**Background**

A supplier of teaching equipment wants a compact desktop 6-axis robot arm for schools, university labs and hobby workshops. Pupils program it, guide it by hand and fit their own tools. It should move and calculate like a small industrial robot.

**Goals**

- Tool position and direction freely set by six powered axes, with joint angles that a class can work out by trigonometry.
- Payload 250 g; working radius 270 mm from shoulder axis to tool face; 120°/s on every axis.
- Returns to a taught point within ±1 mm.
- Base turns at least ±140°, wrist pitches ±100°, tool rolls ±150°.
- With the drives off, guiding by hand must not strain any lead. The arm shows no leads between its links.
- A technician can change any drive with ordinary hand tools.
- An optional camera goes on the tool face without tools and looks at the work.

**Constraints**

- 3,000 arms a year.
- Base footprint within 120 x 120 mm; mass at most 1.2 kg with camera.
- The base is fixed to a board by screws, or by toy-brick pins (4.8 mm holes on an 8 mm grid). The tool face takes the same pins, and four M2.5 screws on a 30 mm circle.
- The base houses a Raspberry Pi 4B (85 x 56 mm, 2.7 mm holes on 58 x 49 mm). Its USB, Ethernet, video and audio sockets, memory card and 40-pin header stay in reach.
- Supply: a 12 V, 60 W adapter with a 5.5 x 2.1 mm plug. A switch on the arm cuts power to every drive.
- Used in dry rooms.
- The maker is a plastics moulder with a small machine shop. It makes no motors or gears, and assembles by hand.

**Design reasoning**

**What the arm has to hold up**

The worst pose is the arm stretched out level. At 270 mm the payload alone asks 2.45 N x 0.27 m = 0.66 N m of the shoulder. I estimate 0.56 kg for everything beyond the shoulder, centred about 0.12 m out, which adds another 0.66 N m. So J2 holds about 1.3 N m. Reaching 120°/s in 0.2 s adds 0.3 N m (0.03 kg m² x 10.5 rad/s²).

That rules out stepper motors with belts. Three of the usual 42 mm size weigh some 0.8 kg before any reducer, out of 1.2 kg allowed. I buy serial-bus servos, with motor, gears, driver and a 12-bit encoder on the output shaft in one case. One encoder count is 0.088°, or 0.41 mm at full reach, so ±1 mm is possible but not generous.

**Where the axes go**

For the class to solve the angles, the last three axes should meet in one point. An offset wrist would be simpler to build, but couples position and direction. I take a forked wrist: J4 rolls along the forearm, J5 pitches across it, J6 rolls the tool, and all three cross.

The shoulder is 138 mm above the table, the upper arm 100 mm, the forearm 106 mm with its roll axis 8 mm aside, and the wrist 64 mm to the tool face. Straightened, that is 100 + 106.3 + 64 = 270.3 mm.

A straight upper arm would stand where the forearm folds down. So its body leans 18 mm away from that side to a fixed knee, and two side plates lean back to the elbow. The 8 mm offset helps too: the forearm's near side lies 12 mm from the elbow axis instead of 20.

**Drives against loads**

| Axis | Holding | Rated | Peak |
|---|---|---|---|
| J1 | 0.3 N m, speeding up only | 0.98 | 2.94 |
| J2 | 1.3 | 1.57 | 2.94 |
| J3 | 0.65 | 0.98 | 2.94 |
| J4, J5 | 0.18 | 0.29 | 0.66 |
| J6 | payload up to 60 mm off axis | 0.15 | 0.44 |

J1 and J3 share one type (STS3215). It would be overloaded at J2, so that gets the stronger STS3250 in the same case size, limited to 2.5 A. While speeding up, J2 briefly passes its rating but stays far below its peak. With the payload's centre 40 mm beyond the tool face, J5 needs 2.45 x 0.104 + 0.025 = 0.28 N m, almost all of its rating.

**Keeping loads off the servo shafts**

If J1's servo carried the arm on its own shaft, with supports perhaps 10 mm apart, 1.3 N m would put 130 N on each, inside a plastic case. Instead a double-row 3807 bearing (35 x 47 x 10 mm) in the deck takes the tipping moment. The horn has no centre screw: it floats 0.3 mm on its spline and only turns an aluminium hub. J4 and J6 work the same way on 3803 bearings.

The pitch axes have room on both sides. The horn is screwed to one cheek, and a 6803 bearing round a hollow pivot carries the other. At J2's peak each of the four M3 horn screws takes 2.94 / (4 x 0.007) = 105 N across it.

**Shells and their seats**

Printed shells would mean over 60,000 prints a year, so I mould them in PC-ABS, with walls of about 2 mm and 0.7° of draft. Strength isn't critical in the long links. One upper-arm side plate, a channel 40 x 8 mm with 2 mm walls, has a section modulus of about 970 mm³; the elbow's full 2.94 N m gives it 3 MPa.

Draft matters more at the bearings. Over 10 mm it changes a bore by 0.24 mm, too much for the J1 bearing, so that seat is bored after moulding, and so is J4's. The 5 mm wide pitch bearings sit in drafted pockets with crush ribs. The J6 bearing is clamped between the wrist halves.

Sockets and vents need slides in the base moulds. Where mould halves shut against each other along a seam's step, the step leans about 3°. The three hollow pivots and the hubs are turned from 6061-T6.

**Power and data through five joints**

One chain of leads runs inside the arm, carrying ground, supply and data. It enters the upper arm, forearm and wrist through the hollow pivots. At J1 and J4 it lies in a loop that rolls round the bearing. J6 has no lead across it.

A hand could wind those loops tight, so lugs stop J1 and J4 at ±165°, 5° past their working ranges. J2, J3 and J5 stop where shells meet.

With J2 at 2.5 A, J3 at 2.7 A and the tool board at 2.4 A, the trunk can draw 7.6 A, so it has 20 AWG wire and 8 A plugs. The tool board in the forearm makes 6 V for the wrist servos, and its 12 V and 6 V plugs are of different series so they can't be swapped.

The power board stands on 23 mm spacers above the computer. A 30 mm fan hangs under it. The power board's 5 A fuse, 5 V converter and current monitor, like the tool board's 6 V converter, aren't in the model yet; their room and heat must be worked out. A rocker switch beside the front panel breaks the 12 V inlet ahead of everything.

**Putting it together**

Computer and power board go into the base tub. The housing gets the J1 bearing, hub and servo from below, and closes the base with four screws from underneath. The yoke is screwed to the hub through its open top, and a snap-on lid hides the screws.

The wrist closes round its two servos. The forearm closes round its servos and tool board, then takes the J4 hub, snap ring, fork and wrist. The upper arm closes round the shoulder servo and the elbow, and the whole arm drops between the yoke's cheeks.

Each pitch joint has a lead coupler under a screwed cover, so a link's lead can be parted without splitting its neighbours' shells. J4's servo is the slowest to change: wrist, fork, snap ring and hub come out first.

The camera is a separate 83 x 32 x 16 mm case, pinned to the tool face, with a USB lead to the base.

**Against the brief**

- Six axes, solvable by trigonometry: met.
- Payload: met by calculation with its centre at the tool face, 1.3 N m against 1.57 at the shoulder and 0.18 against 0.29 at J5. At 40 mm out J5's margin hangs on an unconfirmed rating; beyond about 44 mm J5 is overloaded and needs a stronger servo.
- Working radius: met, at 270.3 mm. With a 97 mm upper arm it would be 267 mm, 3 mm short.
- Speed under load, and ±1 mm: to be tested. Play in the servos' spur gears is the main doubt: at J1, which no weight preloads, ±1 mm is only ±0.21°. More play needs a preloading spring.
- Ranges: met, with ±160° at the base, ±115° at the wrist and ±175° at the tool.
- Guiding by hand: lead protection met in layout, except for the camera's loose lead, which needs a clip and a worked-out length. The lugs' strength, and the effort of turning 345:1 gears, are to be tested.
- Hidden leads: met, except the camera's own, which the buyer must still be asked about.
- Hand tools: met in layout, with a thin pick for J4's snap ring, which has no eyes for pliers. How hard J4's bearing is to draw out of its seat is to be tested.
- Camera: fitting without tools met, with four standard toy-brick pins, which aren't on the parts list yet. The lens looks along the tool axis from 42.5 mm beside it; whether its angle takes in the tool's tip must be worked out.
- Footprint: met, 91 x 103 mm.
- Mass: met, about 1.03 kg with camera, to be weighed.
- Mounting and tool face: hole patterns met. The arm can't stand loose; it would tip. So the instructions must have its board clamped to the table before the arm is switched on. Whether pins alone hold the base at full load is to be tested.
- Computer: sockets, card and header met. The header comes to the front. On the usual serial port the servo bus would take pins 8 and 10 from the pupils, so the power board puts it on another of the Pi 4B's serial ports, on pins 27 and 28, which otherwise serve only an add-on board's identity chip.
- Supply: holding full load takes an estimated 3.7 A of 5 A, to be tested. All drives at their peaks would draw about twice what the adapter gives, so the software slows the axes and lowers their torque limits once the current monitor reads 4.5 A. That software is still to be written.
- Switch: met. There are no brakes, so the arm sags when power is cut. Stretched out with full payload, it rests on a hand under the tool with only 1.3 / 0.27 = 4.8 N, but on a finger between knee and yoke, about 40 mm from the shoulder axis, with 1.3 / 0.04 = 33 N. Driven down at J2's peak, the arm presses there with (2.94 + 1.3) / 0.04 = 106 N. That hazard stays open: the gap needs a guard, or J2 a lower torque limit. The instructions must also warn to keep fingers out of that gap, and to hold the arm under its tool before switching off; how fast the arm sinks is to be tested.
- Dry rooms: met; there are no seals.
- 3,000 a year: suits moulding; not costed.

Two more weak spots remain. With J2 at -85° the knee passes the yoke's cheeks by only about 0.6 mm. Moulding tolerances may use that up; a limit of -80° would leave 1.7 mm. And the wrist servos' sizes and ratings must be confirmed with their supplier before moulds are cut.

design.py (build123d, millimetres) builds the pieces and their assembly, and ends with product, the parts list, where each made piece names the folder of its shop programs. Its other words: bodies: what moves as one, the first standing still; joins: how the copies of a body hold; joints: a tree, each at 0 in the pose drawn; cables: drawn only; order: each copy with the way it comes from, and how far; show: about six seconds of the product at work; stands: false if it is held, hung or bolted down; mounted: what a wall, door or bench holds; beside: lies by the product; yearly: how many are made in a year; spec: the ratings, loads, sizes and flows of such a product; drives: what moves each axis; tools: tool points with their payload. Part 1 of 3:

FILE: design.py
"""A six-axis desktop arm with a Raspberry Pi in its base, and its camera flange.

Links are built with z along the pitch axes (horns on +z, pivots and leads on -z), and x or y along the link."""

import functools
import itertools
import math

from build123d import *


# ---------------------------------------------------------------- axes
SHOULDER_Z, UPPER_ARM, FOREARM, FOREARM_OFFSET, TOOL = 138, 100, 106, 8, 64
POSE = {"J1": 32, "J2": 13, "J3": -153, "J4": 0, "J5": -91, "J6": 21}
RANGE = {"J1": (-160, 160), "J2": (-85, 90), "J3": (-180, 65), "J4": (-160, 160), "J5": (-115, 115), "J6": (-175, 175)}
OVERRUN = 5  # lugs stop J1 and J4 so far past their ranges, before a hand can wind their leads taut
SPEED, PAYLOAD_KG, PEAK = 120, 0.25, {1: 2.94, 2: 2.94, 3: 2.94, 4: 0.66, 5: 0.66, 6: 0.44}

# ---------------------------------------------------------------- mouldings
WALL, RIB = 2, 1.3
CORNER, ROOT = WALL / 2, WALL / 4  # radii in the corners between walls, and at the roots of ribs and posts
SLOPE, PIN_SLOPE = 0.012, 0.01  # draft of walls (0.7 degrees) and of holes
SHUT_SLOPE = 0.055  # lean of seams' steps and of hooks (over 3 degrees), where cavity and core shut on each other
BEVEL_WIDE, BEVEL_DEEP = 6, 4  # the broad chamfer of covers and links
COVER_ROOF, COVER_FLOOR, LIP, LIP_HIGH, PLAY = 1.8, 1.3, 1, 1.5, 0.1
PILOT, CLEAR, HEAD_ROOM, BOSS, POST = 1.6, 2.3, 4.2, 4.4, 6.6  # for 2 mm thread-forming screws
POST_FLOOR, SPIGOT = 1.6, 1  # a boss of one half enters the post of the other
LEAD_IN = 0.4
PIN_HOLE, PIN_GRID, PIN_DEEP = 4.8, 8, 8  # toy-brick pin standard
PIN_COLLAR, PIN_COLLAR_DEEP, PIN_CATCH, PIN_LIP = 6.2, 0.8, 7.2, 5.4  # a pin's collar lies in a recess, and its lip springs out behind the bore
INSERT_D, INSERT_LONG, INSERT_DEEP = 3.5, 4, 5.5  # M2.5 heat-set insert; its knurl melts 0.2 a side into the hole, and is drawn plain

# ---------------------------------------------------------------- servos, bearings and plugs
LARGE_LONG, LARGE_WIDE, LARGE_HIGH, LARGE_NOSE = 45.2, 24.7, 32, 10.1  # STS3215 and STS3250 case; the shaft is NOSE from one end
LARGE_FRONT_HOLES, LARGE_BACK_HOLES = [(8.3, 10.25), (8.3, -10.25)], [(32, 10.25), (32, -10.25)]
LARGE_SOCKETS = [(13, 5.2), (13, -5.2)]
LARGE_SPLINE, LARGE_HORN, LARGE_HORN_TOP, LARGE_BOLTS = 5.9, 19.2, 6, 14
MEDIUM_LONG, MEDIUM_WIDE, MEDIUM_HIGH, MEDIUM_NOSE = 34, 20, 23, 9.5  # J4 and J5; screwed on by its face
MEDIUM_NEAR_HOLES, MEDIUM_FAR_HOLES, MEDIUM_SOCKETS = [(-7.5, 8), (-7.5, -8)], [(22.5, 8), (22.5, -8)], [(14.5, 4.5), (14.5, -4.5)]
SMALL_LONG, SMALL_WIDE, SMALL_HIGH, SMALL_NOSE, SMALL_LEAD = 23, 12, 24.5, 8.5, -22  # J6; a plain case for clamping, with a lead at one end
SMALL_SPLINE, SMALL_HORN, SMALL_HORN_TOP, SMALL_BOLTS = 4.95, 16, 4.5, 12  # on the medium servos too
SPLINE_TEETH, LARGE_SPLINE_TOP, SMALL_SPLINE_TOP, HORN_WEB = 25, 2.7, 2.9, 0.8
# On J1, J4 and J6 a double-row bearing takes every force and moment. The horn has no middle screw there: it floats on its spline and only turns the hub.
HORN_FLOAT = 0.3
RECESS_R, HORN_WALL = 16, 3  # the well in a shell round a large horn, and the wall that the horn is screwed to
BORE, RACE, OUTSIDE, WIDTH, ROLL_WIDTH = 17, 19.9, 26, 5, 7  # bearing 6803, and the width of the double-row 3803
TURN_BORE, TURN_RACE, TURN_OUTSIDE, TURN_WIDTH = 35, 38.8, 47, 10  # double-row bearing 3807
SNAP_GROOVE, SNAP_GROOVE_WIDE, SNAP_THICK, SNAP_WIDE = 26.8, 1.3, 1.2, 1.75  # snap ring SB 26
# Bearings and servos are captive behind shoulders and screws; the grip of the plastic only takes up their play.
GRIP, CRUSH_RIB, RING_SHOULDER, JOURNAL_PRESS = 0.09, 1.5, 1.3, 0.01  # the hubs' journals are m5
SWING_GAP, CRADLE = 1, 0.5  # a link to its cheek, and the yoke to the deck; depth of the seat that pilots a horn
PIVOT_SEAT, PIVOT_FLANGE, PIVOT_THICK, PIVOT_FLATS, PIVOT_BORE, PIVOT_SCREW = 4.5, 31, 1.5, 23, 13, 12.8
# The horn locates each link along its axis; the pivot opposite floats in its bearing, and is drawn out by hand.
PIVOT_JOURNAL, PIVOT_FLOAT, PIVOT_LONG = BORE - 0.04, 0.3, PIVOT_SEAT + SWING_GAP + WIDTH
PIVOT_SHOULDER = PIVOT_LONG - WIDTH - PIVOT_FLOAT
COLLAR, BREAK = RACE - 0.06, 0.3  # of pivots and roll hub
PIVOT_SCREWS = [(PIVOT_SCREW, 0), (-PIVOT_SCREW, 0)]
PLUG_THICK, PLUG_LONG, PLUG_IN, SOCKET_HIGH = 3.6, 7, 5, 6
BUS_PLUG, POWER_PLUG, FAN_PLUG, PLUG_PRESS = 8.6, 6.6, 4.4, 0.04  # widths: Molex 5264 3-way, 2-way at 3.96, JST PH 2-way
TRUNK_PLUG, TRUNK_LONG, TRUNK_IN, TRUNK_SOCKET_HIGH, TRUNK_COUPLER_LONG = 8.2, 14, 8, 9.5, 16  # Molex Nano-Fit 3-way, for the arm's 12 V
PLUG_SLOT, BUNDLE = (11, 6.2), 2.8  # lets a plug or coupler through a wall; a notch that grips three wires
SOCKET_WALL, SOCKET_UNDER, SOCKET_OVER = 0.65, 2.4, 2.8
COUPLER_LONG, NEST_HIGH, NEST_SILL, NEST_NOTCH = 9, 4.5, 0.9, 4  # a lead parts before each pivot, at a coupler that lies in a nest under the cover
BUS_COUPLED, TRUNK_COUPLED = (COUPLER_LONG + PLUG_LONG - PLUG_IN, BUS_PLUG), (TRUNK_COUPLER_LONG + TRUNK_LONG - TRUNK_IN, TRUNK_PLUG)
PITCH, BOARD = 2.54, 1.6

# ---------------------------------------------------------------- base
DRUM_R, BLOCK_HALF, FRONT_Y, BASE_TOP, SEAM_Z = 45.2, 32.2, -57.4, 84.5, 31.3
DRUM_ROUND, BLOCK_ROUND = 3, 7
FOOT_HALF, FOOT_THICK, FOOT_ROUND = 45.6, 4, 4
FOOT_HOLES, FOOT_HOLE = [(x, y) for x in (-40, 40) for y in (-51.5, 40)], 4
BASE_PINS = [(x * PIN_GRID, y * PIN_GRID) for x in (-2, 2) for y in (-4, -2, 2)]
BASE_SCREWS, BASE_SCREW_SEAT, BASE_BOSS_CORE = [(-39.5, -10), (39.5, -10), (-15, 37.9), (15, 37.9)], 23.5, SEAM_Z + 14  # the heads lie above the side plugs
PI_LONG, PI_WIDE, PI_REAR, PI_TOP = 85, 56, 31, 15.4  # Raspberry Pi 4B
PI_HOLES = [(x, PI_REAR - u) for x in (-24.5, 24.5) for u in (3.5, 61.5)]  # HAT pattern 58 x 49
PI_GPIO, PI_CHIP = (24.5, PI_REAR - 32.5), (4.5, PI_REAR - 29.25)
USB_X, USB_WIDE, USB_HIGH, LAN_X, LAN_WIDE, LAN_HIGH, PORT_Y, SHIELD = (-19, -1), 14.6, 15.7, 17.75, 16, 13.6, -56.7, 0.3
LAN_LAMP_X = 5.6
USB_C_Y, HDMI_Y, AUDIO_Y = PI_REAR - 11.2, (PI_REAR - 26, PI_REAR - 39.5), PI_REAR - 54
PLUG_ROOM = 6.5  # half the width of a plug's moulded grip
SIDE_WINDOW = (HDMI_Y[1] - PLUG_ROOM, USB_C_Y + PLUG_ROOM, PI_TOP - 3, BASE_SCREW_SEAT - 0.05)  # one opening for USB-C and both HDMI
CARD_WINDOW = (-9.5, 9.5, FOOT_THICK + 1, PI_TOP + 1.1)  # in the back, for a microSD card and a fingertip
AUDIO_HOLE, AUDIO_Z = 10, PI_TOP + 3
VENTS, VENT_WIDE, VENT_Z = [4.5 * k for k in range(-2, 3)], 2, (42, 58)  # in the back
STANDOFF = 23
HAT_Z = PI_TOP + STANDOFF
HAT_TOP = HAT_Z + BOARD
HEADER_LONG, HEADER_DEEP = 20 * PITCH + 0.4, 8.5  # 2 x 20 at 2.54
FAN_AT, FAN_SIZE, FAN_THICK, FAN_HOLE = (3, 1.5), 30, 7, 27
FAN_SCREWS = [(FAN_AT[0] + x, FAN_AT[1] + y) for x in (-12, 12) for y in (-12, 12)]
HAT_BUS, HAT_POWER, HAT_FAN = [(-22, 8), (-22, -6)], (-3, -24), (-21, 19)  # sockets on the power board
JACK_X, JACK_Z, JACK_FACE, JACK_BODY = -16, 57, (15.6, 13.2), (13.6, 11.2)
SWITCH_Y, SWITCH_FACE, SWITCH_BODY = -44, (18, 12.2), (15.4, 9.8)
TURN_SERVO_Z, TURN_BEARING_Z, TURN_SEAT = BASE_TOP - 3.5, BASE_TOP, TURN_OUTSIDE - GRIP  # the seat is bored after moulding
TURN_TOP, TURN_LIP, TURN_COLLAR, COLLAR_FOOT = TURN_BEARING_Z + TURN_WIDTH, 1.5, TURN_OUTSIDE + 2 * WALL, BASE_TOP - 6.9
CRADLE_SCREW_R, CRADLE_DEEP, CRADLE_DRAW = 28.5, 6.2, 0.15  # the cradle's lugs are drawn up by so much, which clamps the bearing
TURN_FLANGE, TURN_FLANGE_THICK, TURN_RECESS, TURN_RECESS_Z = TURN_RACE - 0.2, 1.1, 31.2, 0.7  # of the turn hub
TURN_WELL, TURN_HUB_BORE, TURN_BOLTS, TURN_BOLT_COUNT, TURN_THREAD = 20.4, 8, 27, 6, 7
TURN_HORN_Z = TURN_SERVO_Z + HORN_FLOAT + LARGE_HORN_TOP - TURN_BEARING_Z
DECK_RIBS, DECK_SERVO_RIB = (0, 45, 135, 180, 225, 270, 315), 30
DECK_SLOT_ANGLE, DECK_LEAD_ANGLE, DECK_LEAD_R = 195, 211, 27.6  # where the lead passes the deck
FENCE_R, FENCE_THICK, FENCE_HIGH = 37.3, 1.1, 6.8  # with the collar, it makes a trough for the lead's loop
TURN_STOP_R, TURN_STOP_HIGH, TURN_STOP_WIDE = 40.5, 5.5, 180 - RANGE["J1"][1] - OVERRUN  # the lug behind the fence; the yoke's is as wide

# ---------------------------------------------------------------- yoke, with its origin on J2
CHEEK_R, CHEEK_IN, CHEEK_OUT, CHEEK_CORNER = 23.5, 29.5, 41, 4
PLATFORM_R, PLATFORM_TOP, LID_HIGH = 44.8, -36.5, 5.5
YOKE_FOOT = BASE_TOP + SWING_GAP - SHOULDER_Z
WEB_TOP = PLATFORM_TOP - LID_HIGH
HUB_SHOULDER, HUB_FLOOR, DOME_R = TURN_TOP - SHOULDER_Z, 2.5, TURN_COLLAR / 2 + 0.8
DOME_ROOF, DOME_TOP = HUB_SHOULDER + TURN_LIP + 0.5, PLATFORM_TOP - COVER_ROOF - 0.4
CHEEK_SCREWS = [(0, CHEEK_R - BEVEL_WIDE), *[(side * (CHEEK_R - BEVEL_WIDE), y) for side in (-1, 1) for y in (-21, -38.5)]]
YOKE_LUG_R, YOKE_LUG_CORE, STOP_NOTCH = FENCE_R + FENCE_THICK + 0.5, (41.6, 0, 1.8, 6.5), 28
LID_HALF, HOOK_X, HOOK_WIDE, HOOK_THICK, BARB, HOOK_CATCH = CHEEK_IN - 0.75, 16, 6, 1.1, 0.4, -WALL
BARB_RAMP, PRY_NOTCH = 40, (8, 1.2)  # the barbs' backs slope, so a blade in the notch behind lifts the lid
WEB_LEAD_Z, SHOULDER_CORES = -35.5, [(x, y) for x in (-25.8, 25.8) for y in (-32.6, 32.6)]
CHEEK_FLOOR, CHEEK_COUPLER, WEB_RIBS_X, WEB_RIB_Z = CHEEK_IN + 2.3, Pos(0, -39.5) * Rot(0, 0, 90), (-22, -10, 0, 10, 22), 17.5

# ---------------------------------------------------------------- upper arm, with its origin on J2
UPPER_HALF, SHOULDER_R, KNEE, KNEE_R, ELBOW_R = CHEEK_IN - SWING_GAP, 25.2, (18, 45), 22, 20
PLATE_IN, PLATE_OUT = 33, CHEEK_OUT
PLATE_SLOPE = 0.018  # draft of the side plates' rims (1 degree)
UPPER_BODY = [(0, 0, SHOULDER_R), (*KNEE, KNEE_R + 0.8)]
THROAT = [(0, 0, 32), (30, 36, 9), (-4.1, 41, 5)]  # the body ends between the plates in these two roundings
PLATE_LONG = math.hypot(KNEE[0], UPPER_ARM - KNEE[1])
PLATE_ANGLE = math.degrees(math.atan2(UPPER_ARM - KNEE[1], -KNEE[0]))
PLATE = [(0, 0, KNEE_R), (PLATE_LONG, 0, ELBOW_R)]
PLATE_SCREWS = [(0, 16), (0, -16), (46, 14.3), (46, -14.3)]
SHOULDER_SERVO_ANGLE = math.degrees(math.atan2(KNEE[1], KNEE[0]))
UPPER_SCREWS, UPPER_BOSS_CORE = [(14, 37), (30, 35), (-20.4, -4.7), (11.4, -17.6)], 9  # under the covers and cheeks
KNEE_LEAD, PLATE_FLOOR, PLATE_COUPLER, PLATE_RIB = (22, 33), PLATE_IN + WALL, Pos(2, 0), (-10, 41, 11)

# ---------------------------------------------------------------- forearm, with its origin on J3
FORE_HALF, FORE_R, TAIL_X, FORE_END = PLATE_IN - SWING_GAP, 20, -22, 54.5
FORE_SEAM_Z, FORE_STEP_X, FORE_STEP_Y = 12, 47.9, -19.4
FORE_RIM = BEVEL_DEEP - FORE_HALF
ELBOW_SERVO_ANGLE = math.degrees(math.atan2(-FOREARM_OFFSET, TAIL_X))
FORE_SCREWS, FORE_MEET = [(45, -FOREARM_OFFSET + y) for y in (-13.2, 13.2)], -MEDIUM_NOSE - 1
ROLL_SERVO_X, ROLL_SERVO_SEAT, ROLL_SERVO_RIB = 51.2, 52.8, 36
ROLL_LEAD, ROLL_LEAD_HOLE, ROLL_LEAD_SLIT = (-2.2, -16.5), 3.3, 1.1
HUB_COLLAR, HUB_SPIGOT, HUB_SPIGOT_LONG, HUB_BORE = 2, 7, 1.5, 5  # of the roll hubs
HUB_LONG, HUB_RISE = HUB_COLLAR + ROLL_WIDTH, HORN_FLOAT + SMALL_HORN_TOP
ROLL_BEARING_X, ROLL_SEAT, ROLL_COLLAR = ROLL_SERVO_X + HUB_RISE + HUB_COLLAR, OUTSIDE - GRIP, OUTSIDE + 3.4  # the seat is bored after moulding
ROLL_COLLAR_END = ROLL_BEARING_X + ROLL_WIDTH + SNAP_GROOVE_WIDE + 1.5
ROLL_STOP_HIGH, ROLL_STOP_GAP, ROLL_STOP_WIDE = 2.1, 0.4, 20  # the tooth on the collar's end
TOOL_BOARD_Z, TOOL_FACE_Y, SERVICE_MOUTH_Y = -20.4, -27.6, -27.4  # the USB-C mouth is within 0.3 of the skin, so a plug goes right home
TOOL_TAB, TOOL_CORNER = (25, 40.5, -26), (9, -11)  # the board reaches into the wall under the service port
TOOL_BOARD = [(-12, -25.4), (TOOL_TAB[0], -25.4), (TOOL_TAB[0] + 2, TOOL_TAB[2]), TOOL_TAB[1:], (40.5, -13), (48.5, -13), (48.5, -3), (40.5, -3), (40.5, 7), (9, 7), TOOL_CORNER, (-12, -11)]
TOOL_SCREWS, TOOL_TRUNK, TOOL_BUS = [(5, -21), (45, -8)], (14.4, 1), (12.7, -10.5)  # 12 V comes in and 6 V goes out by plugs of two series
TOOL_HEADER_X, TOOL_USB_X, GRIPPER_X = 17.7, 32.6, -5.3
CONTROLLER_AT, CONTROLLER, CONTROLLER_THICK, CONTROLLER_ROWS, CONTROLLER_PINS = (27.5, -7), 24, 8, 9, 6

# ---------------------------------------------------------------- fork and wrist, with their origin at the wrist centre
FORK_R, FORK_IN, FORK_OUT, ROOT_FRONT = 19.7, 21, 28, -35
FORK_REAR = FORE_END + 0.5 - FOREARM
FORK_SCREWS = [(-8, 14), (-8, -14), (-42, 11.5), (-42, -11.5)]
FORK_FLOOR, FORK_COUPLER = FORK_IN + 2.1, Pos(-35.5, 0)
FORK_HUB, FORK_HUB_FLOOR, GUIDE_R = ROLL_BEARING_X + ROLL_WIDTH - FOREARM, 2.8, FORK_R - 1.6
STOP_GROOVE_R, STOP_GROOVE_FLOOR = ROLL_COLLAR / 2 + ROLL_STOP_GAP, ROLL_COLLAR_END + ROLL_STOP_HIGH + ROLL_STOP_GAP - FOREARM
STOP_GROOVE_BACK, FORK_LUG_WIDE = STOP_GROOVE_FLOOR + 2.2, 2 * (180 - RANGE["J4"][1] - OVERRUN) - ROLL_STOP_WIDE
WRIST_HALF, NOSE_R, NOSE_END = FORK_IN - SWING_GAP, 19, 47
WRIST_R, WRIST_BORE, WRIST_SERVO_FLOOR = 23, SMALL_HORN + 0.8, 1.3
WRIST = [(0, 0, WRIST_R), (-16, 11, 11.5), (-16, -11, 11.5)]
TAIL_SCREWS, NOSE_SCREWS = [(-18, 13.6), (-18, -13.6)], [(40.7, 13.5), (40.7, -13.5)]
WRIST_SCREWS = TAIL_SCREWS + NOSE_SCREWS
TOOL_BEARING_X, NOSE_COLLAR = 44, OUTSIDE + 2 * WALL
TOOL_SERVO_X, NOSE_COLLAR_END = TOOL_BEARING_X - HUB_COLLAR - HUB_RISE, TOOL_BEARING_X + ROLL_WIDTH + 1.4
NOSE_RIBS_X, NOSE_RIB_Y = (TOOL_SERVO_X - 19.5, TOOL_SERVO_X - 4), 6
FLANGE_LONG, FLANGE_BOLTS = TOOL - NOSE_END - 0.7, 30
FLANGE_HUB, FLANGE_FLOOR = TOOL_BEARING_X + ROLL_WIDTH - TOOL, 4.8
FLANGE_WELL = 4.3  # counterbore for ISO 4762 M2, at its floor
FLANGE_DIMPLE, DIMPLE_D = (12, 5), 1.2
PIN_SPOTS = [((i + j) * PIN_GRID / math.sqrt(2), (i - j) * PIN_GRID / math.sqrt(2)) for i in (-1, 0, 1) for j in (-1, 0, 1)]

# ---------------------------------------------------------------- camera, with its origin in the middle pin hole
CAMERA_AT, CAMERA_HALF, CAMERA_LONG, LENS_X, LENS_D = (205, 15), 16, 83, 42.5, 11  # its pin holes match the flange's
CAMERA_DEEP, CAMERA_BOARD, CAMERA_BOARD_Z, CAMERA_TONGUE = PIN_DEEP, 24, -3, 0.7  # each half is one pin deep
CAMERA = [(-4.5, 4, 12), (-4.5, -4, 12), (CAMERA_LONG - 16.5 - CAMERA_HALF, 0, CAMERA_HALF)]
CAMERA_SCREWS = [(22, 8.5), (22, -8.5), (59.5, 0)]
CAMERA_BOARD_SCREWS = [(LENS_X - 9, 9), (LENS_X + 9, -9)]
CAMERA_BACK_WALL, CORD, CORD_AT, GROMMET_HOLE = 1.6, 3.2, (LENS_X, 6), 5.4

# The output faces of the pitch servos, from the middle of their links
SHOULDER_FACE, ELBOW_FACE, WRIST_FACE = CHEEK_IN + CRADLE - LARGE_HORN_TOP, PLATE_IN + CRADLE - LARGE_HORN_TOP, FORK_IN + CRADLE - SMALL_HORN_TOP
ELBOW_SERVO_SCREWS = [tuple(Vector(*hole).rotate(Axis.Z, ELBOW_SERVO_ANGLE))[:2] for hole in LARGE_BACK_HOLES]

UPRIGHT = Plane((0, 0, 0), x_dir=(1, 0, 0), z_dir=(0, 1, 0))  # the yoke's plan
ROLL_PLANE = Plane((0, -FOREARM_OFFSET, 0), x_dir=(0, 1, 0), z_dir=(1, 0, 0))  # across J4, in the forearm
ROLL_SERVO_PLANE = ROLL_PLANE.rotated((90, 0, 0))
PLATE_PLACE = Pos(*KNEE) * Rot(0, 0, PLATE_ANGLE)
CENTRE, UP, DOWN = [(0, 0)], Vector(0, 0, 1), Vector(0, 0, -1)
CUT, ASIDE = Mode.SUBTRACT, Mode.PRIVATE


# ================================================================ features that the pieces share
def belt(circles):
    """The outline that a belt takes round circles (x, y, r), listed anticlockwise."""
    pairs = list(zip(circles, circles[1:] + circles[:1]))
    with BuildSketch() as sketch:
        if len(circles) == 1:
            with Locations(circles[0][:2]):
                Circle(circles[0][2])
        else:
            turns = [math.atan2(b[1] - a[1], b[0] - a[0]) - math.acos((a[2] - b[2]) / math.dist(a[:2], b[:2])) for a, b in pairs]
            rim = lambda c, t: (c[0] + c[2] * math.cos(t), c[1] + c[2] * math.sin(t))
            with BuildLine():
                for (a, b), t0, t1 in zip(pairs, turns[-1:] + turns, turns):
                    ThreePointArc(rim(a, t0), rim(a, t0 + (t1 - t0) % math.tau / 2), rim(a, t1))
                    Line(rim(a, t1), rim(b, t1))
            make_face()
    return sketch.sketch


def inset(circles, by):
    return [(x, y, r - by) for x, y, r in circles]


def oblong(x0, x1, y0, y1, r=0.5):
    return [(x0 + r, y0 + r, r), (x1 - r, y0 + r, r), (x1 - r, y1 - r, r), (x0 + r, y1 - r, r)]


def slot(x, y, long, wide, r=0.5):
    return oblong(x - long / 2, x + long / 2, y - wide / 2, y + wide / 2, r)


def ring(diameter, count=4, start=45):
    return [(diameter / 2 * math.cos(a), diameter / 2 * math.sin(a)) for a in (math.radians(start + 360 * k / count) for k in range(count))]


def moved(place, points):
    return [tuple((place * Pos(p[0], p[1])).position)[:2] + tuple(p[2:]) for p in points]


def stack(*levels, on=Plane.XY, mode=Mode.ADD):
    """Straight flanks from outline to outline; a level is (height, circles)."""
    return loft([on.offset(z) * belt(circles) for z, circles in levels], ruled=True, mode=mode)


def prism(circles, tip, root, on=Plane.XY, mode=Mode.ADD, slope=SLOPE):
    """A drafted rib, boss or pocket that has this outline at its tip (a pocket's floor) and widens toward its root."""
    return stack((tip, circles), (root, inset(circles, -slope * abs(root - tip))), on=on, mode=mode)


def cones(points, z0, d0, z1, d1, on=Plane.XY, mode=Mode.ADD):
    (z0, d0), (z1, d1) = sorted([(z0, d0), (z1, d1)])
    with BuildPart() as feature:
        with Locations(on.offset((z0 + z1) / 2)), Locations(*points):
            Cylinder(d0 / 2, z1 - z0) if d0 == d1 else Cone(d0 / 2, d1 / 2, z1 - z0)
    return feature.part if mode == ASIDE else add(feature.part, mode=mode)


def bosses(points, d, tip, root, on=Plane.XY, mode=Mode.ADD):
    return cones(points, tip, d, root, d + 2 * SLOPE * abs(root - tip), on, mode)


def holes(points, d, mouth, end, on=Plane.XY, lead_in=0, slope=0):
    """Holes of this size at their mouth."""
    cones(points, mouth, d, end, d - 2 * slope * abs(end - mouth), on, CUT)
    if lead_in:
        cones(points, mouth, d + 2 * lead_in, mouth + math.copysign(1.2 * lead_in, end - mouth), d - 0.4 * lead_in, on, CUT)


def cored(points, d, mouth, end, on=Plane.XY, lead_in=0):
    """Drafted holes of this size at their narrow end."""
    holes(points, d + 2 * PIN_SLOPE * abs(end - mouth), mouth, end, on, lead_in, PIN_SLOPE)


def pilots(points, mouth, end, on=Plane.XY, d=PILOT):
    """Drafted holes in which screws form their thread."""
    holes(points, 1.05 * d, mouth, end, on, 0.25, PIN_SLOPE)


def bearing_seat(d, mouth, floor, on=Plane.XY):
    """A drafted bore, in which straight crush ribs grip the bearing."""
    with BuildPart() as ribs:
        with Locations(on.offset((mouth + floor) / 2)), PolarLocations(d / 2, round(d / 3), 10):
            Box(2, CRUSH_RIB, abs(floor - mouth) + 1)
    add(bosses(CENTRE, d + 0.15, floor, mouth, on, ASIDE) - ribs.part, mode=CUT)
    holes(CENTRE, d - GRIP, mouth, floor, on, LEAD_IN)


def block(x0, x1, y0, y1, z0, z1, mode=Mode.ADD):
    with BuildPart() as feature:
        with Locations(((x0 + x1) / 2, (y0 + y1) / 2, (z0 + z1) / 2)):
            Box(abs(x1 - x0), abs(y1 - y0), abs(z1 - z0))
    return feature.part if mode == ASIDE else add(feature.part, mode=mode)


def coved(room, way, r=CORNER):
    """A room with a radius round its floor, which is the face that lies furthest this way."""
    return room.fillet(r, room.faces().sort_by(Axis((0, 0, 0), way))[-1].edges())


def edges_at(shape, *heights):
    """Its level edges at these heights."""
    return shape.edges().filter_by(Plane.XY).filter_by(lambda edge: any(abs(edge.center().Z - z) < 0.01 for z in heights))


def blend(r=CORNER):
    """Rounds the corners in which the last feature meets the piece."""
    fillet(edges(Select.NEW), r)


def large_servo_mount(face, skin, angle, within, root=0):
    """In a wall whose outside is at skin: a well for the horn, two screw holes, and two notched ribs that take the torque; root is the radius at their roots."""
    on = Plane(Rot(0, 0, angle))
    add(bosses(CENTRE, 2 * (RECESS_R + WALL), face, skin, mode=ASIDE) & within)
    for x in (22, 30):
        rib = prism(slot(x, 0, RIB, 90, 0.3), face - 8, skin - 1, on, ASIDE) & within
        notch = prism(slot(x, 0, 4, LARGE_WIDE - GRIP), face, face - 9, on, ASIDE) + prism(slot(x, 0, 3, 15), skin, face - 1, on, ASIDE)
        add(rib - notch)
        if root:
            blend(root)
    bosses(CENTRE, 2 * RECESS_R, face + WALL, skin + 0.5, mode=CUT)
    holes(CENTRE, LARGE_HORN + 1.2, face, skin)
    holes(LARGE_FRONT_HOLES, CLEAR, face, skin, on)


def medium_servo_wells(seat, skin, on=Plane.XY):
    """Wells for the heads of the two screws beside a medium servo's horn; they open into its bore."""
    return [prism([(x, y, 2), (0.6 * x, 0.6 * y, 2)], seat, skin, on, ASIDE, PIN_SLOPE) for x, y in MEDIUM_NEAR_HOLES]


def pin_holes(face, inward, recessed, spots=PIN_SPOTS):
    """Holes for toy-brick pins, which end where a pin's lip springs out; some have a recess for its collar."""
    cored(spots, PIN_HOLE, face, face + inward * PIN_CATCH)
    cored(recessed, PIN_COLLAR, face, face + inward * PIN_COLLAR_DEEP)


def stop_lug(angle, wide, inner, outer, root, tip, on=Plane.XY):
    """A drafted piece of a ring, so many degrees wide and with these radii at its root."""
    corners = [(inner - 2, -1), (outer + 2, -1), (outer + 2, 1), (inner - 2, 1)]
    wedge = [moved(Rot(0, 0, angle + side * wide / 2), [(r, -side * 0.5, 0.5)])[0] for r, side in corners]
    rim = cones(CENTRE, root, 2 * outer, tip, 2 * (outer - SLOPE * abs(tip - root)), on, ASIDE) - bosses(CENTRE, 2 * inner, root, tip, on, ASIDE)
    add(prism(wedge, tip, root, on, ASIDE) & rim)


def bearing_collar(skin, within):
    """The boss round a 6803 in the -z wall."""
    add(bosses(CENTRE, OUTSIDE + 2 * WALL, skin + WIDTH + 1.5, skin, mode=ASIDE) & within)
    blend()


def bearing_pocket(skin):
    """Its seat, with a shoulder for the outer ring."""
    bearing_seat(OUTSIDE, skin, skin + WIDTH)
    holes(CENTRE, OUTSIDE - 2 * RING_SHOULDER, skin, skin + WIDTH + 2)


def screw_posts(points, meet, skin, within, spigot=SPIGOT):
    """Hollow posts in the -z wall, in which the screws of a shell sit deep."""
    for point in points:
        add(bosses([point], POST, meet + spigot, skin, mode=ASIDE) & within)
    bosses(points, HEAD_ROOM, meet - POST_FLOOR, skin - 1, mode=CUT)
    holes(points, CLEAR, meet + spigot, meet - POST_FLOOR)
    if spigot:
        cones(points, meet, BOSS + 2 * PLAY, meet + spigot, BOSS + 3 * PLAY, mode=CUT)


def tie(point, centre, tip, root, within):
    """A web from a post to the round wall beside it."""
    outward = Pos(*point) * Rot(0, 0, math.degrees(math.atan2(point[1] - centre[1], point[0] - centre[0])))
    add(prism(moved(outward, oblong(0, 7, -2, 2)), tip, root, mode=ASIDE) & within)


def screw_bosses(points, tip, root, deep, within=None):
    for point in points:
        boss = bosses([point], BOSS, tip, root, mode=ASIDE)
        add(boss & within if within else boss)
    pilots(points, tip, tip + math.copysign(deep, root - tip))


def pivot_seat(inner, on=Plane.XY):
    """In a cheek whose inner face is at z = -inner: the pilot bore and two bosses for the hollow pivot."""
    top = -inner - PIVOT_SEAT
    bosses(CENTRE, RACE + 2.8, top, -inner - 1, on)
    bosses(PIVOT_SCREWS, BOSS, top, -inner - 1, on)
    cored(CENTRE, COLLAR + 2 * PLAY, top, -inner + 1, on, LEAD_IN)
    pilots(PIVOT_SCREWS, top, -inner + 1, on)


def coupler_nest(place, floor, coupled):
    """On a floor at z = -floor: walls round a coupler and its plug. The coupler comes in over a low sill behind it, and its back is at place."""
    long, half = coupled[0], coupled[1] / 2 + SOCKET_WALL + 2 * PLAY
    room, top = oblong(-2 * PLAY, long + 2 * PLAY, -half, half, 0.3), -floor - NEST_HIGH
    walls = prism(moved(place, inset(room, -RIB)), top, 0.1 - floor, mode=ASIDE)
    gaps = [(room, 0.2), (slot(long, 0, 8, NEST_NOTCH), 0.2), (slot(0, 0, 8, 2 * half + 0.2), -NEST_SILL)]
    add(walls - [prism(moved(place, gap), z - floor, top - 1, mode=ASIDE) for gap, z in gaps])


def cover(outline, screws, coupler, depth, lip_from=None):
    """A chamfered cap on z = 0 with a lip underneath and sunk screws; outline gives its circles at an inset.
    A rib keeps the coupler in its nest, whose floor is depth below."""
    lip = WALL + PLAY + 0.1
    stack((0, outline(0)), (0.8, outline(0.05)), (BEVEL_DEEP, outline(BEVEL_WIDE)))
    tongue = stack((-LIP_HIGH, outline(lip + 0.15)), (0, outline(lip)), mode=ASIDE)
    add(tongue if lip_from is None else tongue - block(-99, 99, -99, lip_from, -9, 9, ASIDE))
    stack((-LIP_HIGH - 0.1, outline(lip + LIP + 0.1)), (0, outline(lip + LIP + 0.15)), (BEVEL_DEEP - COVER_ROOF, outline(BEVEL_WIDE + 0.7)), mode=CUT)
    whole = stack((0, outline(1)), (BEVEL_DEEP - 1, outline(BEVEL_WIDE)), mode=ASIDE)
    add(bosses(screws, POST, 0, BEVEL_DEEP, mode=ASIDE) & whole)
    bosses(screws, HEAD_ROOM, COVER_FLOOR, BEVEL_DEEP + 1, mode=CUT)
    holes(screws, CLEAR, 0, COVER_FLOOR)
    prism(moved(coupler, slot(COUPLER_LONG / 2, 0, 1, BUS_PLUG, 0.3)), SOCKET_UNDER + SOCKET_OVER + 3 * PLAY - depth, BEVEL_DEEP - 1)


def horn_cradle(inner, horn, angle, reach):
    """A seat in the +z cheek, and a shallow groove down which the horn slides until it stops on the axis."""
    floor, half = inner + CRADLE, horn / 2 + 0.3
    mouth = lambda x: oblong(-half - 0.03 * x, half + 0.03 * x, inner - 2, floor + 0.05 + PIN_SLOPE * x, 0.2)
    groove = Rot(0, 0, angle) * stack((0, mouth(0)), (reach, mouth(reach)), on=Plane.YZ, mode=ASIDE)
    add(groove - cones(CENTRE, floor, horn + 2 * PLAY, floor + 1, horn + 2 * PLAY, mode=ASIDE), mode=CUT)
    holes(CENTRE, horn + 2 * PLAY, inner - 1, floor)


def horn_ribs(horn, rim, floor):
    """In the +z cheek's pocket: a ring round the horn's screws, and six spokes that run out under the cover's lip."""
    tip = rim - LIP_HIGH - 0.3
    spokes = [prism(moved(Rot(0, 0, angle), slot(0, 0, 120, RIB, 0.3)), tip, floor - 1, mode=ASIDE) for angle in (0, 60, 120)]
    return bosses(CENTRE, horn + 2 * RIB, tip, floor - 1, mode=ASIDE) + spokes - bosses(CENTRE, horn, floor - 2, rim, mode=ASIDE)


def horn_holes(bolts, d, middle, mouth, face, on=Plane.XY):
    """For the horn's four screws, and for a driver to reach its middle one."""
    cored(ring(bolts), d, mouth, face, on)
    cored(CENTRE, middle, mouth, face, on)


def plug_outline(wide):
    """A keyed plug's section."""
    with BuildSketch() as sketch:
        Rectangle(wide, PLUG_THICK)
        with Locations((0, PLUG_THICK / 2)):
            Rectangle(1.2, 0.8)
    return sketch.sketch


def spline_outline(d):
    with BuildSketch() as sketch:
        Polygon(*[ring(d - 0.5 * (k % 2), 2 * SPLINE_TEETH, 0)[k] for k in range(2 * SPLINE_TEETH)], align=None)
    return sketch.sketch


# ================================================================ base
def drum(by):
    return [(0, 0, DRUM_R - by)]


def socket_block(by):
    return oblong(by - BLOCK_HALF, BLOCK_HALF - by, FRONT_Y + by, 0, 1.2)


def base_plan(z0, by0, z1, by1, mode=Mode.ADD):
    """Drum and socket block together, from one inset to another."""
    return [stack((z0, outline(by0)), (z1, outline(by1)), mode=mode) for outline in (drum, socket_block)]


@functools.cache
def base_skin(by):
    """The outer form of tub and housing, or what lies a distance inside it."""
    top = BASE_TOP - by
    with BuildPart() as round_part:
        cones(CENTRE, 0, 2 * (DRUM_R - by), top, 2 * (DRUM_R - by - SLOPE * top))
        fillet(round_part.edges().sort_by(Axis.Z)[-1], DRUM_ROUND - by)
    with BuildPart() as square_part:
        with BuildSketch():
            with Locations((0, (FRONT_Y + by) / 2)):
                Rectangle(2 * (BLOCK_HALF - by), -FRONT_Y - by)
        extrude(amount=top, taper=math.degrees(math.atan(SLOPE)))
        fillet(square_part.edges().group_by(Axis.Z)[-1].filter_by(Axis.Y), BLOCK_ROUND - by)
        front = square_part.faces().sort_by(Axis.Y)[0]
        fillet([e for e in front.edges() if e.center().Z > 1], CORNER if by else 0.8)
    form = round_part.part + square_part.part
    if by:
        return form
    creases = [edge for edge in new_edges(round_part.part, square_part.part, combined=form) if edge.length > top / 2]
    return form.fillet(CORNER, creases)  # a sharp crease between drum and block would be a notch


@functools.cache
def tub_room():
    first, second = base_plan(FOOT_THICK, WALL + 0.7, SEAM_Z + 3, WALL + 0.35, ASIDE)
    return coved(first + second, DOWN)


def wall_posts(d, tip, root):
    """Posts for the base's screws, whose flanks run square into the wall."""
    for x, y in BASE_SCREWS:
        add(prism([(x, y, d / 2), (1.1 * x, 1.1 * y, d / 2)], tip, root, mode=ASIDE) & base_skin(1))


def side_windows():
    """The openings for USB-C, both HDMI and the audio plug, cut along x."""
    return [prism(oblong(*SIDE_WINDOW, 1.5), -30.9, -60, Plane.YZ, ASIDE, PIN_SLOPE), cones([(AUDIO_Y, AUDIO_Z)], -30.9, AUDIO_HOLE - 0.3, -60, AUDIO_HOLE + 0.3, Plane.YZ, ASIDE)]


def card_window():
    """For the memory card, cut along y."""
    return prism(oblong(*CARD_WINDOW, 1.5), 5 - DRUM_R, -60, Plane.XZ, ASIDE, PIN_SLOPE)


def port_notch(x, wide, floor):
    return prism(slot(x, FRONT_Y + 1, wide + 0.5, 8), floor, SEAM_Z + 3, mode=CUT, slope=PIN_SLOPE)


@functools.cache
def make_base_tub():
    with BuildPart() as part:
        add(base_skin(0) - block(-60, 60, -70, 60, SEAM_Z, 99, ASIDE))
        foot = oblong(-FOOT_HALF, FOOT_HALF, FRONT_Y, FOOT_HALF, FOOT_ROUND)
        stack((0, foot), (FOOT_THICK, inset(foot, SLOPE * FOOT_THICK)))
        # a tongue in the socket block locates the housing
        tongue = stack((SEAM_Z - 1, socket_block(1.45)), (SEAM_Z + LIP_HIGH, socket_block(1.5)), mode=ASIDE)
        add(tongue & block(-40, 40, -70, -38, 0, 99, ASIDE))
        add(tub_room(), mode=CUT)
        block(-27.5, 27.5, -70, -50, SEAM_Z, 40, CUT)
        # the underside is cored out between its rim and pads
        stack((-1, inset(foot, 2.2)), (FOOT_THICK - 2.2, inset(foot, 2.3)), mode=CUT)
        bosses(FOOT_HOLES, 9, 0, 3)
        cored(FOOT_HOLES, FOOT_HOLE, 0, FOOT_THICK)
        bosses(BASE_PINS, PIN_COLLAR + 2.2, 0, 3)
        bosses(BASE_PINS, 7.2, PIN_CATCH, 3)
        pin_holes(0, 1, BASE_PINS, BASE_PINS)
        # posts for the computer
        bosses(PI_HOLES, 6.2, PI_TOP - BOARD, 3)
        blend(ROOT)
        holes(PI_HOLES, INSERT_D, PI_TOP - BOARD, FOOT_THICK, slope=PIN_SLOPE)
        # posts for the housing's screws
        wall_posts(5.6, SEAM_Z, 3)
        wall_posts(7.6, BASE_SCREW_SEAT + 2, 0)
        bosses(BASE_SCREWS, 5.1, BASE_SCREW_SEAT, -1, mode=CUT)
        cored(BASE_SCREWS, 2.7, SEAM_Z, BASE_SCREW_SEAT)
        for x in USB_X:
            port_notch(x, USB_WIDE, PI_TOP - 0.2)
        port_notch(LAN_X, LAN_WIDE, PI_TOP - 0.2)
        add([*side_windows(), card_window()], mode=CUT)
        # air comes in from below and at the back
        prism(slot(0, PI_REAR + 3, 15, 11, 2), 0, FOOT_THICK + 0.5, mode=CUT)
        for x in VENTS:
            prism(slot(x, DRUM_R - 1, VENT_WIDE, 8), SEAM_Z - 12, SEAM_Z + 1, mode=CUT)
    return part.part


def front_windows():
    """For the jack and the header, cut along y."""
    header = slot(0, HAT_TOP + PITCH, HEADER_LONG + 0.7, 2 * PITCH + 0.7, 0.2)
    return [prism(w, -FRONT_Y - 3.5, 70, Plane.XZ, ASIDE, PIN_SLOPE) for w in (inset(slot(JACK_X, JACK_Z, *JACK_BODY, 0.3), -PLAY), header)]


def switch_window():
    return [prism(inset(slot(SWITCH_Y, JACK_Z, *SWITCH_BODY, 0.3), -PLAY), BLOCK_HALF - 3.5, 60, Plane.YZ, ASIDE, PIN_SLOPE)]


def vent_windows():
    return [prism(slot(x, sum(VENT_Z) / 2, VENT_WIDE, VENT_Z[1] - VENT_Z[0], 0.9), 4.5 - DRUM_R, -60, Plane.XZ, ASIDE, PIN_SLOPE) for x in VENTS]

@functools.cache
def make_base_housing():
    with BuildPart() as part:
        add(base_skin(0) - base_skin(WALL))
        lan_tab = part.part & prism(slot(LAN_X, FRONT_Y, LAN_WIDE + 0.3, 12), PI_TOP + LAN_HIGH + 0.3, SEAM_Z + 0.5, mode=ASIDE)
        block(-60, 60, -70, 60, -1, SEAM_Z, CUT)
        rebate = stack((SEAM_Z - 1, socket_block(1.25)), (SEAM_Z + LIP_HIGH + 0.2, socket_block(1.3)), mode=ASIDE)
        add(rebate - block(-27.4, 27.4, -70, 0, 0, 99, ASIDE) - block(-40, 40, -34, 9, 0, 99, ASIDE), mode=CUT)
        add(lan_tab)
        # the J1 bearing goes up into a ribbed collar against a lip, and the servo's cradle is screwed on under it
        for tip in (TURN_TOP + TURN_LIP, COLLAR_FOOT):
            bosses(CENTRE, TURN_COLLAR, tip, BASE_TOP - 1)
            blend()
        for angle in DECK_RIBS:
            add(prism(moved(Rot(0, 0, angle), oblong(TURN_OUTSIDE / 2, 60, -RIB / 2, RIB / 2, 0.3)), COLLAR_FOOT + 0.2, BASE_TOP, mode=ASIDE) & base_skin(1))
        add(prism(slot(0, DECK_SERVO_RIB, 90, RIB, 0.3), TURN_SERVO_Z - 8, BASE_TOP, mode=ASIDE) & base_skin(1))
        bosses(ring(2 * CRADLE_SCREW_R), 5.4, COLLAR_FOOT, BASE_TOP - 1)
        for angle in range(45, 360, 90):
            prism(moved(Rot(0, 0, angle), oblong(TURN_OUTSIDE / 2, CRADLE_SCREW_R, -2, 2)), COLLAR_FOOT, BASE_TOP - 1)
        pilots(ring(2 * CRADLE_SCREW_R), COLLAR_FOOT, BASE_TOP - 1.1, d=2)
        cored(CENTRE, TURN_OUTSIDE + 0.8, COLLAR_FOOT, TURN_BEARING_Z)
        holes(CENTRE, TURN_SEAT, TURN_BEARING_Z, TURN_TOP, lead_in=LEAD_IN)
        holes(CENTRE, TURN_OUTSIDE - 2 * RING_SHOULDER, TURN_TOP + TURN_LIP, TURN_TOP)
        # the servo's tail passes the collar, and a notched rib takes its torque
        prism(slot(0, 22, LARGE_WIDE + 1, 12), BASE_TOP - WALL, COLLAR_FOOT - 1, mode=CUT)
        prism(slot(0, DECK_SERVO_RIB, LARGE_WIDE - GRIP, 4), BASE_TOP - WALL, TURN_SERVO_Z - 9, mode=CUT, slope=PIN_SLOPE)
        # the lead's plug passes a slot in the deck, a notch grips the lead, and a fence keeps its loop in
        notch = [(*ring(2 * DECK_LEAD_R, 1, angle)[0], BUNDLE / 2) for angle in (DECK_SLOT_ANGLE, DECK_LEAD_ANGLE)]
        for way_through in (moved(Rot(0, 0, DECK_SLOT_ANGLE), slot((TURN_COLLAR / 2 + FENCE_R) / 2, 0, *PLUG_SLOT, 1.5)), notch):
            prism(way_through, BASE_TOP - 3, BASE_TOP + 1, mode=CUT)
        fence = bosses(CENTRE, 2 * (FENCE_R + FENCE_THICK), BASE_TOP + FENCE_HIGH, BASE_TOP - 0.5, mode=ASIDE)
        add(fence - bosses(CENTRE, 2 * FENCE_R, BASE_TOP - 1, BASE_TOP + FENCE_HIGH, mode=ASIDE))
        # a lug behind the fence stops J1
        stop_lug(90, TURN_STOP_WIDE, FENCE_R + FENCE_THICK / 2, TURN_STOP_R, BASE_TOP, BASE_TOP + TURN_STOP_HIGH)
        # screw bosses, cored from the deck, where the yoke hides them
        wall_posts(5.6, SEAM_Z, BASE_TOP)
        bosses(BASE_SCREWS, 3.2, BASE_BOSS_CORE, BASE_TOP + 1, mode=CUT)
        pilots(BASE_SCREWS, SEAM_Z, BASE_BOSS_CORE + 1, d=2)
        add([*front_windows(), *switch_window(), *vent_windows()], mode=CUT)
    return part.part


@functools.cache
def make_servo_cradle():
    """Carries the J1 servo, whose face lies on z = 0, and clamps the outer ring of the bearing with its rim."""
    rim, outside, lug_top = TURN_BEARING_Z - TURN_SERVO_Z, TURN_OUTSIDE - 0.4, COLLAR_FOOT - CRADLE_DRAW - TURN_SERVO_Z
    with BuildPart() as part:
        bosses(CENTRE, outside, rim, -CRADLE_DEEP)
        for point, root in zip(ring(2 * CRADLE_SCREW_R), ring(outside)):
            prism([(*root, 4.5), (*point, 3.2)], lug_top, -CRADLE_DEEP)
        bosses(CENTRE, outside - 2 * WALL, 0, -CRADLE_DEEP - 1, mode=CUT)
        bosses(CENTRE, outside - 2 * RING_SHOULDER, WALL, rim + 1, mode=CUT)
        prism(oblong(0, 40, -LARGE_WIDE / 2 - 2 * PLAY, LARGE_WIDE / 2 + 2 * PLAY), 0, -CRADLE_DEEP - 1, mode=CUT)
        prism(oblong(19.2, 40, -7.3, 7.3), -1, rim + 1, mode=CUT)
        holes(CENTRE, LARGE_HORN + 1.2, 0, WALL)
        holes(LARGE_FRONT_HOLES, CLEAR, 0, WALL)
        holes(ring(2 * CRADLE_SCREW_R), 2.9, lug_top, -CRADLE_DEEP)
    return part.part


@functools.cache
def make_power_board():
    with BuildPart() as part:
        with BuildSketch():
            with Locations((0, PI_REAR - PI_LONG / 2)):
                RectangleRounded(PI_WIDE, PI_LONG, 3)
        extrude(amount=BOARD)
        holes([FAN_AT], FAN_HOLE, 0, BOARD)
        holes(PI_HOLES + FAN_SCREWS, 2.7, 0, BOARD)
        holes(moved(Pos(*HAT_POWER), ring(3.96, 2, 0)), 1.7, 0, BOARD)
    return part.part


# ================================================================ yoke
def cheek(by, foot=YOKE_FOOT, corner=CHEEK_CORNER):
    half, r = CHEEK_R - by - SLOPE * (foot + by), max(corner - by, 0.8)
    return [(r - half, foot + by + r, r), (half - r, foot + by + r, r), (0, 0, CHEEK_R - by)]


def platform():
    return cones(CENTRE, YOKE_FOOT, 2 * PLATFORM_R, PLATFORM_TOP, 2 * PLATFORM_R - 0.4, UPRIGHT, ASIDE)


def cheek_pocket(side):
    levels = [(side * z, cheek(by, WEB_TOP - WALL, by + 1.2)) for z, by in ((CHEEK_FLOOR, WALL + 0.1), (CHEEK_OUT + 1, WALL))]
    return coved(stack(*levels, mode=ASIDE), side * DOWN)


def between_cheeks():
    gap = lambda y: oblong(-60, 60, -CHEEK_IN - PIN_SLOPE * y, CHEEK_IN + PIN_SLOPE * y)
    return stack((WEB_TOP, gap(WEB_TOP)), (CHEEK_R + 1, gap(CHEEK_R + 1)), on=UPRIGHT, mode=ASIDE)


@functools.cache
def make_yoke():
    with BuildPart() as part:
        add(platform())
        stack((-CHEEK_OUT, cheek(0)), (CHEEK_OUT, cheek(0)))
        block(-60, 60, -60, 60, -CHEEK_OUT, CHEEK_OUT, Mode.INTERSECT)
        add(between_cheeks(), mode=CUT)
        # the chamber underneath holds the lead's loop
        chamber = bosses(CENTRE, 2 * (PLATFORM_R - WALL) - 0.4, WEB_TOP - WALL, YOKE_FOOT - 1, UPRIGHT, ASIDE)
        chamber &= block(-60, 60, -60, 60, 2 * WALL - CHEEK_OUT, CHEEK_OUT - 2 * WALL, ASIDE)
        chamber += prism(slot(0, 0, 2 * (CHEEK_R - WALL), 2 * (CHEEK_OUT - WALL) - 0.3, 3), WEB_TOP - WALL, YOKE_FOOT - 1, UPRIGHT, ASIDE)
        add(coved(chamber, UPRIGHT.z_dir), mode=CUT)
        bosses(SHOULDER_CORES, 3.2, PLATFORM_TOP - WALL, YOKE_FOOT - 1, UPRIGHT, CUT)
        # a hollow lug in the skirt meets the one on the deck, which passes the cheeks by a notch behind each cover
        stop_lug(0, TURN_STOP_WIDE, YOKE_LUG_R, PLATFORM_R - WALL / 2, WEB_TOP - WALL, YOKE_FOOT, UPRIGHT)
        prism(slot(*YOKE_LUG_CORE), WEB_TOP - WALL, YOKE_FOOT - 1, UPRIGHT, CUT)
        prism(slot(0, 0, STOP_NOTCH, 2 * PLATFORM_R), YOKE_FOOT + TURN_STOP_HIGH, YOKE_FOOT - 1, UPRIGHT, CUT)
        # a dome clears the collar of the J1 bearing, and ribs under the lid tie the cheeks to it
        cones(CENTRE, WEB_TOP - 0.5, 2 * (DOME_R + WALL), DOME_TOP, 2 * DOME_R + WALL, UPRIGHT)
        for rib in [slot(x, 0, WALL, 2 * CHEEK_FLOOR - 1, 0.3) for x in WEB_RIBS_X] + [slot(0, z, 2 * PLATFORM_R - 14, WALL, 0.3) for z in (WEB_RIB_Z, -WEB_RIB_Z)]:
            prism(rib, DOME_TOP, WEB_TOP - 0.5, UPRIGHT)
        bosses(CENTRE, 2 * DOME_R, DOME_ROOF, WEB_TOP - WALL - 1, UPRIGHT, CUT)
        # its boss is piloted in the turn hub and screwed to it, and so clamps the inner ring
        bosses(CENTRE, TURN_FLANGE, HUB_SHOULDER, DOME_ROOF + 0.5, UPRIGHT)
        cones(CENTRE, HUB_SHOULDER, TURN_WELL - 2 * PLAY, HUB_SHOULDER - 1, TURN_WELL - 2 * PLAY, UPRIGHT)
        cones(CENTRE, HUB_SHOULDER - 1, TURN_WELL - 2 * PLAY, HUB_SHOULDER - 1 - LEAD_IN, TURN_WELL - 2 * PLAY - 2 * LEAD_IN, UPRIGHT)
        bosses(CENTRE, TURN_BOLTS + 6, HUB_SHOULDER + HUB_FLOOR, DOME_TOP + 1, UPRIGHT, CUT)
        cored(CENTRE, TURN_WELL - 3, HUB_SHOULDER + HUB_FLOOR, HUB_SHOULDER - 2, UPRIGHT)
        holes(ring(TURN_BOLTS, TURN_BOLT_COUNT, 0), 2.8, HUB_SHOULDER + HUB_FLOOR, HUB_SHOULDER, UPRIGHT)
        for side in (1, -1):
            add(cheek_pocket(side), mode=CUT)
            screw_bosses(CHEEK_SCREWS, side * CHEEK_OUT, side * (CHEEK_IN + 2), 9)
            for x in (HOOK_X, -HOOK_X):
                prism(slot(x, side * (LID_HALF - 1.05), HOOK_WIDE + 4 * PLAY, 2.3, 0.2), WEB_TOP - WALL - 0.5, WEB_TOP + 0.5, UPRIGHT, CUT)
        bosses(CENTRE, LARGE_HORN + 3, CHEEK_IN + CRADLE + HORN_WALL, CHEEK_IN + 2)
        horn_cradle(CHEEK_IN, LARGE_HORN, 90, CHEEK_R + 2)
        horn_holes(LARGE_BOLTS, 3.2, 6, CHEEK_IN + 4, CHEEK_IN)
        pivot_seat(CHEEK_IN)
        coupler_nest(CHEEK_COUPLER, CHEEK_FLOOR, TRUNK_COUPLED)
        prism(slot(0, -WEB_LEAD_Z, 14, 6, 1.5), WEB_TOP + 0.5, WEB_TOP - WALL - 1, UPRIGHT, CUT)
        # the zero mark
        prism(slot(PLATFORM_R, 0, 1.4, 1.8, 0.3), WEB_TOP - 4, WEB_TOP + 1, UPRIGHT, CUT)
        # the notch for a blade under the lid's rim
        prism(slot(-PLATFORM_R, 0, 2 * WALL, PRY_NOTCH[0]), WEB_TOP - PRY_NOTCH[1], WEB_TOP + 1, UPRIGHT, CUT)
    return part.part


@functools.cache
def make_platform_lid():
    """Its rim stands on z = 0."""
    barb = LID_HALF + PLAY + BARB
    crest = HOOK_CATCH - (barb - LID_HALF - 0.05) / math.tan(math.radians(BARB_RAMP))
    tip = crest - 1.7
    with BuildPart() as part:
        bosses(CENTRE, 2 * PLATFORM_R - 0.4, LID_HIGH, 0)
        bosses(CENTRE, 2 * (PLATFORM_R - WALL), LID_HIGH - COVER_ROOF, -1, mode=CUT)
        for x in (HOOK_X, -HOOK_X):  # hooks at its straight edges catch under the cheeks
            for side in (1, -1):
                stack(*[(z, slot(x, side * LID_HALF, HOOK_WIDE + 2 * SHUT_SLOPE * z, 2 * (HOOK_THICK - 0.1 + SLOPE * (z - tip)), 0.2)) for z in (tip, LID_HIGH - 1)])
        with BuildSketch(Plane.YZ) as edges:
            half = [(LID_HALF - 0.3, tip), (barb, crest - 0.3), (barb, crest), (LID_HALF + 0.05, HOOK_CATCH), (LID_HALF - 0.05, LID_HIGH + 1)]
            Polygon(*half, *[(-y, z) for y, z in half[::-1]], align=None)
        extrude(edges.sketch, PLATFORM_R + 1, both=True, mode=Mode.INTERSECT)
    return part.part


@functools.cache
def make_cheek_cover():
    with BuildPart() as part:
        cover(cheek, CHEEK_SCREWS, CHEEK_COUPLER, CHEEK_OUT - CHEEK_FLOOR, WEB_TOP + 0.5)
    return part.part


# ================================================================ upper arm
def upper_body(side, by):
    flank = UPPER_HALF - BEVEL_DEEP - by / 2
    levels = [(-by / 2, inset(UPPER_BODY, by)), (flank, inset(UPPER_BODY, by + 0.3)), (UPPER_HALF - by, inset(UPPER_BODY, BEVEL_WIDE + by * 0.4))]
    body = stack(*[(side * z, c) for z, c in levels], mode=ASIDE)
    return body.fillet(CORNER, edges_at(body, side * flank)) if by == WALL else body


def side_plate(side, by, z0, z1, slope=PLATE_SLOPE):
    outline = lambda z: moved(PLATE_PLACE, inset(PLATE, by + slope * (z - PLATE_OUT)))
    return stack((side * z0, outline(z0)), (side * z1, outline(z1)), mode=ASIDE)


def throat(side, by0, by1, z0, z1):
    return stack((side * z0, inset(THROAT, by0)), (side * z1, inset(THROAT, by1)), mode=ASIDE)


def throat_skin(side):
    # beside the chamfer the throat flares toward the side plate, so that the mould's parting leans
    flank, top = UPPER_HALF - BEVEL_DEEP, PLATE_IN + 1
    return stack(*[(side * z, inset(THROAT, by)) for z, by in ((-1, 0.35), (flank, 0.1), (top, 0.1 - SHUT_SLOPE * (top - flank)))], mode=ASIDE)


def upper_room(side, by=WALL):
    body, end = upper_body(side, by), coved(throat(side, by + 0.3, by + 0.57, -1, UPPER_HALF - by), side * UP)
    room = body & end
    upright = new_edges(body, end, combined=room).filter_by(lambda edge: edge.bounding_box().size.Z > UPPER_HALF / 2)
    return room.fillet(CORNER - 0.2, upright) if by == WALL else room


def upper_half(side):
    """Half of the body with its side plate, which is hollow from outside."""
    add((upper_body(side, 0) + side_plate(side, 0, UPPER_HALF - 8, PLATE_IN)) & throat_skin(side))
    add(side_plate(side, 0, PLATE_IN, PLATE_OUT))
    add(upper_room(side), mode=CUT)
    pocket = side_plate(side, WALL, UPPER_HALF, PLATE_OUT + 1, -SLOPE)
    pocket &= throat(side, WALL + 0.2, WALL, UPPER_HALF - 1, PLATE_IN + 3) + block(-60, 60, 0, 130, side * PLATE_FLOOR, side * 50, ASIDE)
    pocket = pocket.fillet(CORNER, edges_at(pocket, side * UPPER_HALF) + edges_at(pocket, side * PLATE_FLOOR).filter_by_position(Axis.Y, KNEE[1] - 1, 2 * UPPER_ARM))
    start, end, apart = PLATE_RIB
    ribs = [prism(moved(PLATE_PLACE, oblong(start, end, y - RIB / 2, y + RIB / 2, 0.3)), side * (PLATE_OUT - 0.5), side * (UPPER_HALF - 1), mode=ASIDE) for y in (apart, -apart)]
    add(pocket - ribs, mode=CUT)
    for point in moved(PLATE_PLACE, PLATE_SCREWS):
        in_knee = point[1] < KNEE[1]
        screw_bosses([point], side * PLATE_OUT, side * ((UPPER_HALF if in_knee else PLATE_FLOOR) - 0.5), 9 if in_knee else 6.3)


@functools.cache
def make_upper_arm_drive_half():
    elbow = Plane(Pos(0, UPPER_ARM))
    with BuildPart() as part:
        upper_half(1)
        large_servo_mount(SHOULDER_FACE, UPPER_HALF, SHOULDER_SERVO_ANGLE, upper_room(1, 1), ROOT)
        screw_bosses(UPPER_SCREWS, -SPIGOT, UPPER_HALF, 11, upper_room(1, 1) + cones(UPPER_SCREWS, -2, 6, 0, 6, mode=ASIDE))
        bosses(UPPER_SCREWS, 2.2, UPPER_BOSS_CORE, UPPER_HALF + 0.5, mode=CUT)
        bosses(CENTRE, LARGE_HORN + 3, PLATE_IN + CRADLE + HORN_WALL, PLATE_IN + 1, elbow)
        holes(CENTRE, LARGE_HORN + 2 * PLAY, PLATE_IN, PLATE_IN + CRADLE, elbow, 0.3)
        horn_holes(LARGE_BOLTS, 3.2, 6, PLATE_IN + 4, PLATE_IN, elbow)
    return part.part


@functools.cache
def make_upper_arm_pivot_half():
    with BuildPart() as part:
        upper_half(-1)
        bearing_collar(-UPPER_HALF, upper_room(-1, 1))
        bearing_pocket(-UPPER_HALF)
        screw_posts(UPPER_SCREWS, -SPIGOT, -UPPER_HALF, upper_room(-1, 1))
        prism(slot(*KNEE_LEAD, *PLUG_SLOT[::-1], 1.5), 3 - UPPER_HALF, -UPPER_HALF - 1, mode=CUT)
        pivot_seat(PLATE_IN, Plane(PLATE_PLACE * Pos(PLATE_LONG, 0)))
        coupler_nest(PLATE_PLACE * PLATE_COUPLER, PLATE_FLOOR, TRUNK_COUPLED)
    return part.part


@functools.cache
def make_side_cover():
    with BuildPart() as part:
        cover(lambda by: inset(PLATE, by), PLATE_SCREWS, PLATE_COUPLER, PLATE_OUT - PLATE_FLOOR)
    return part.part
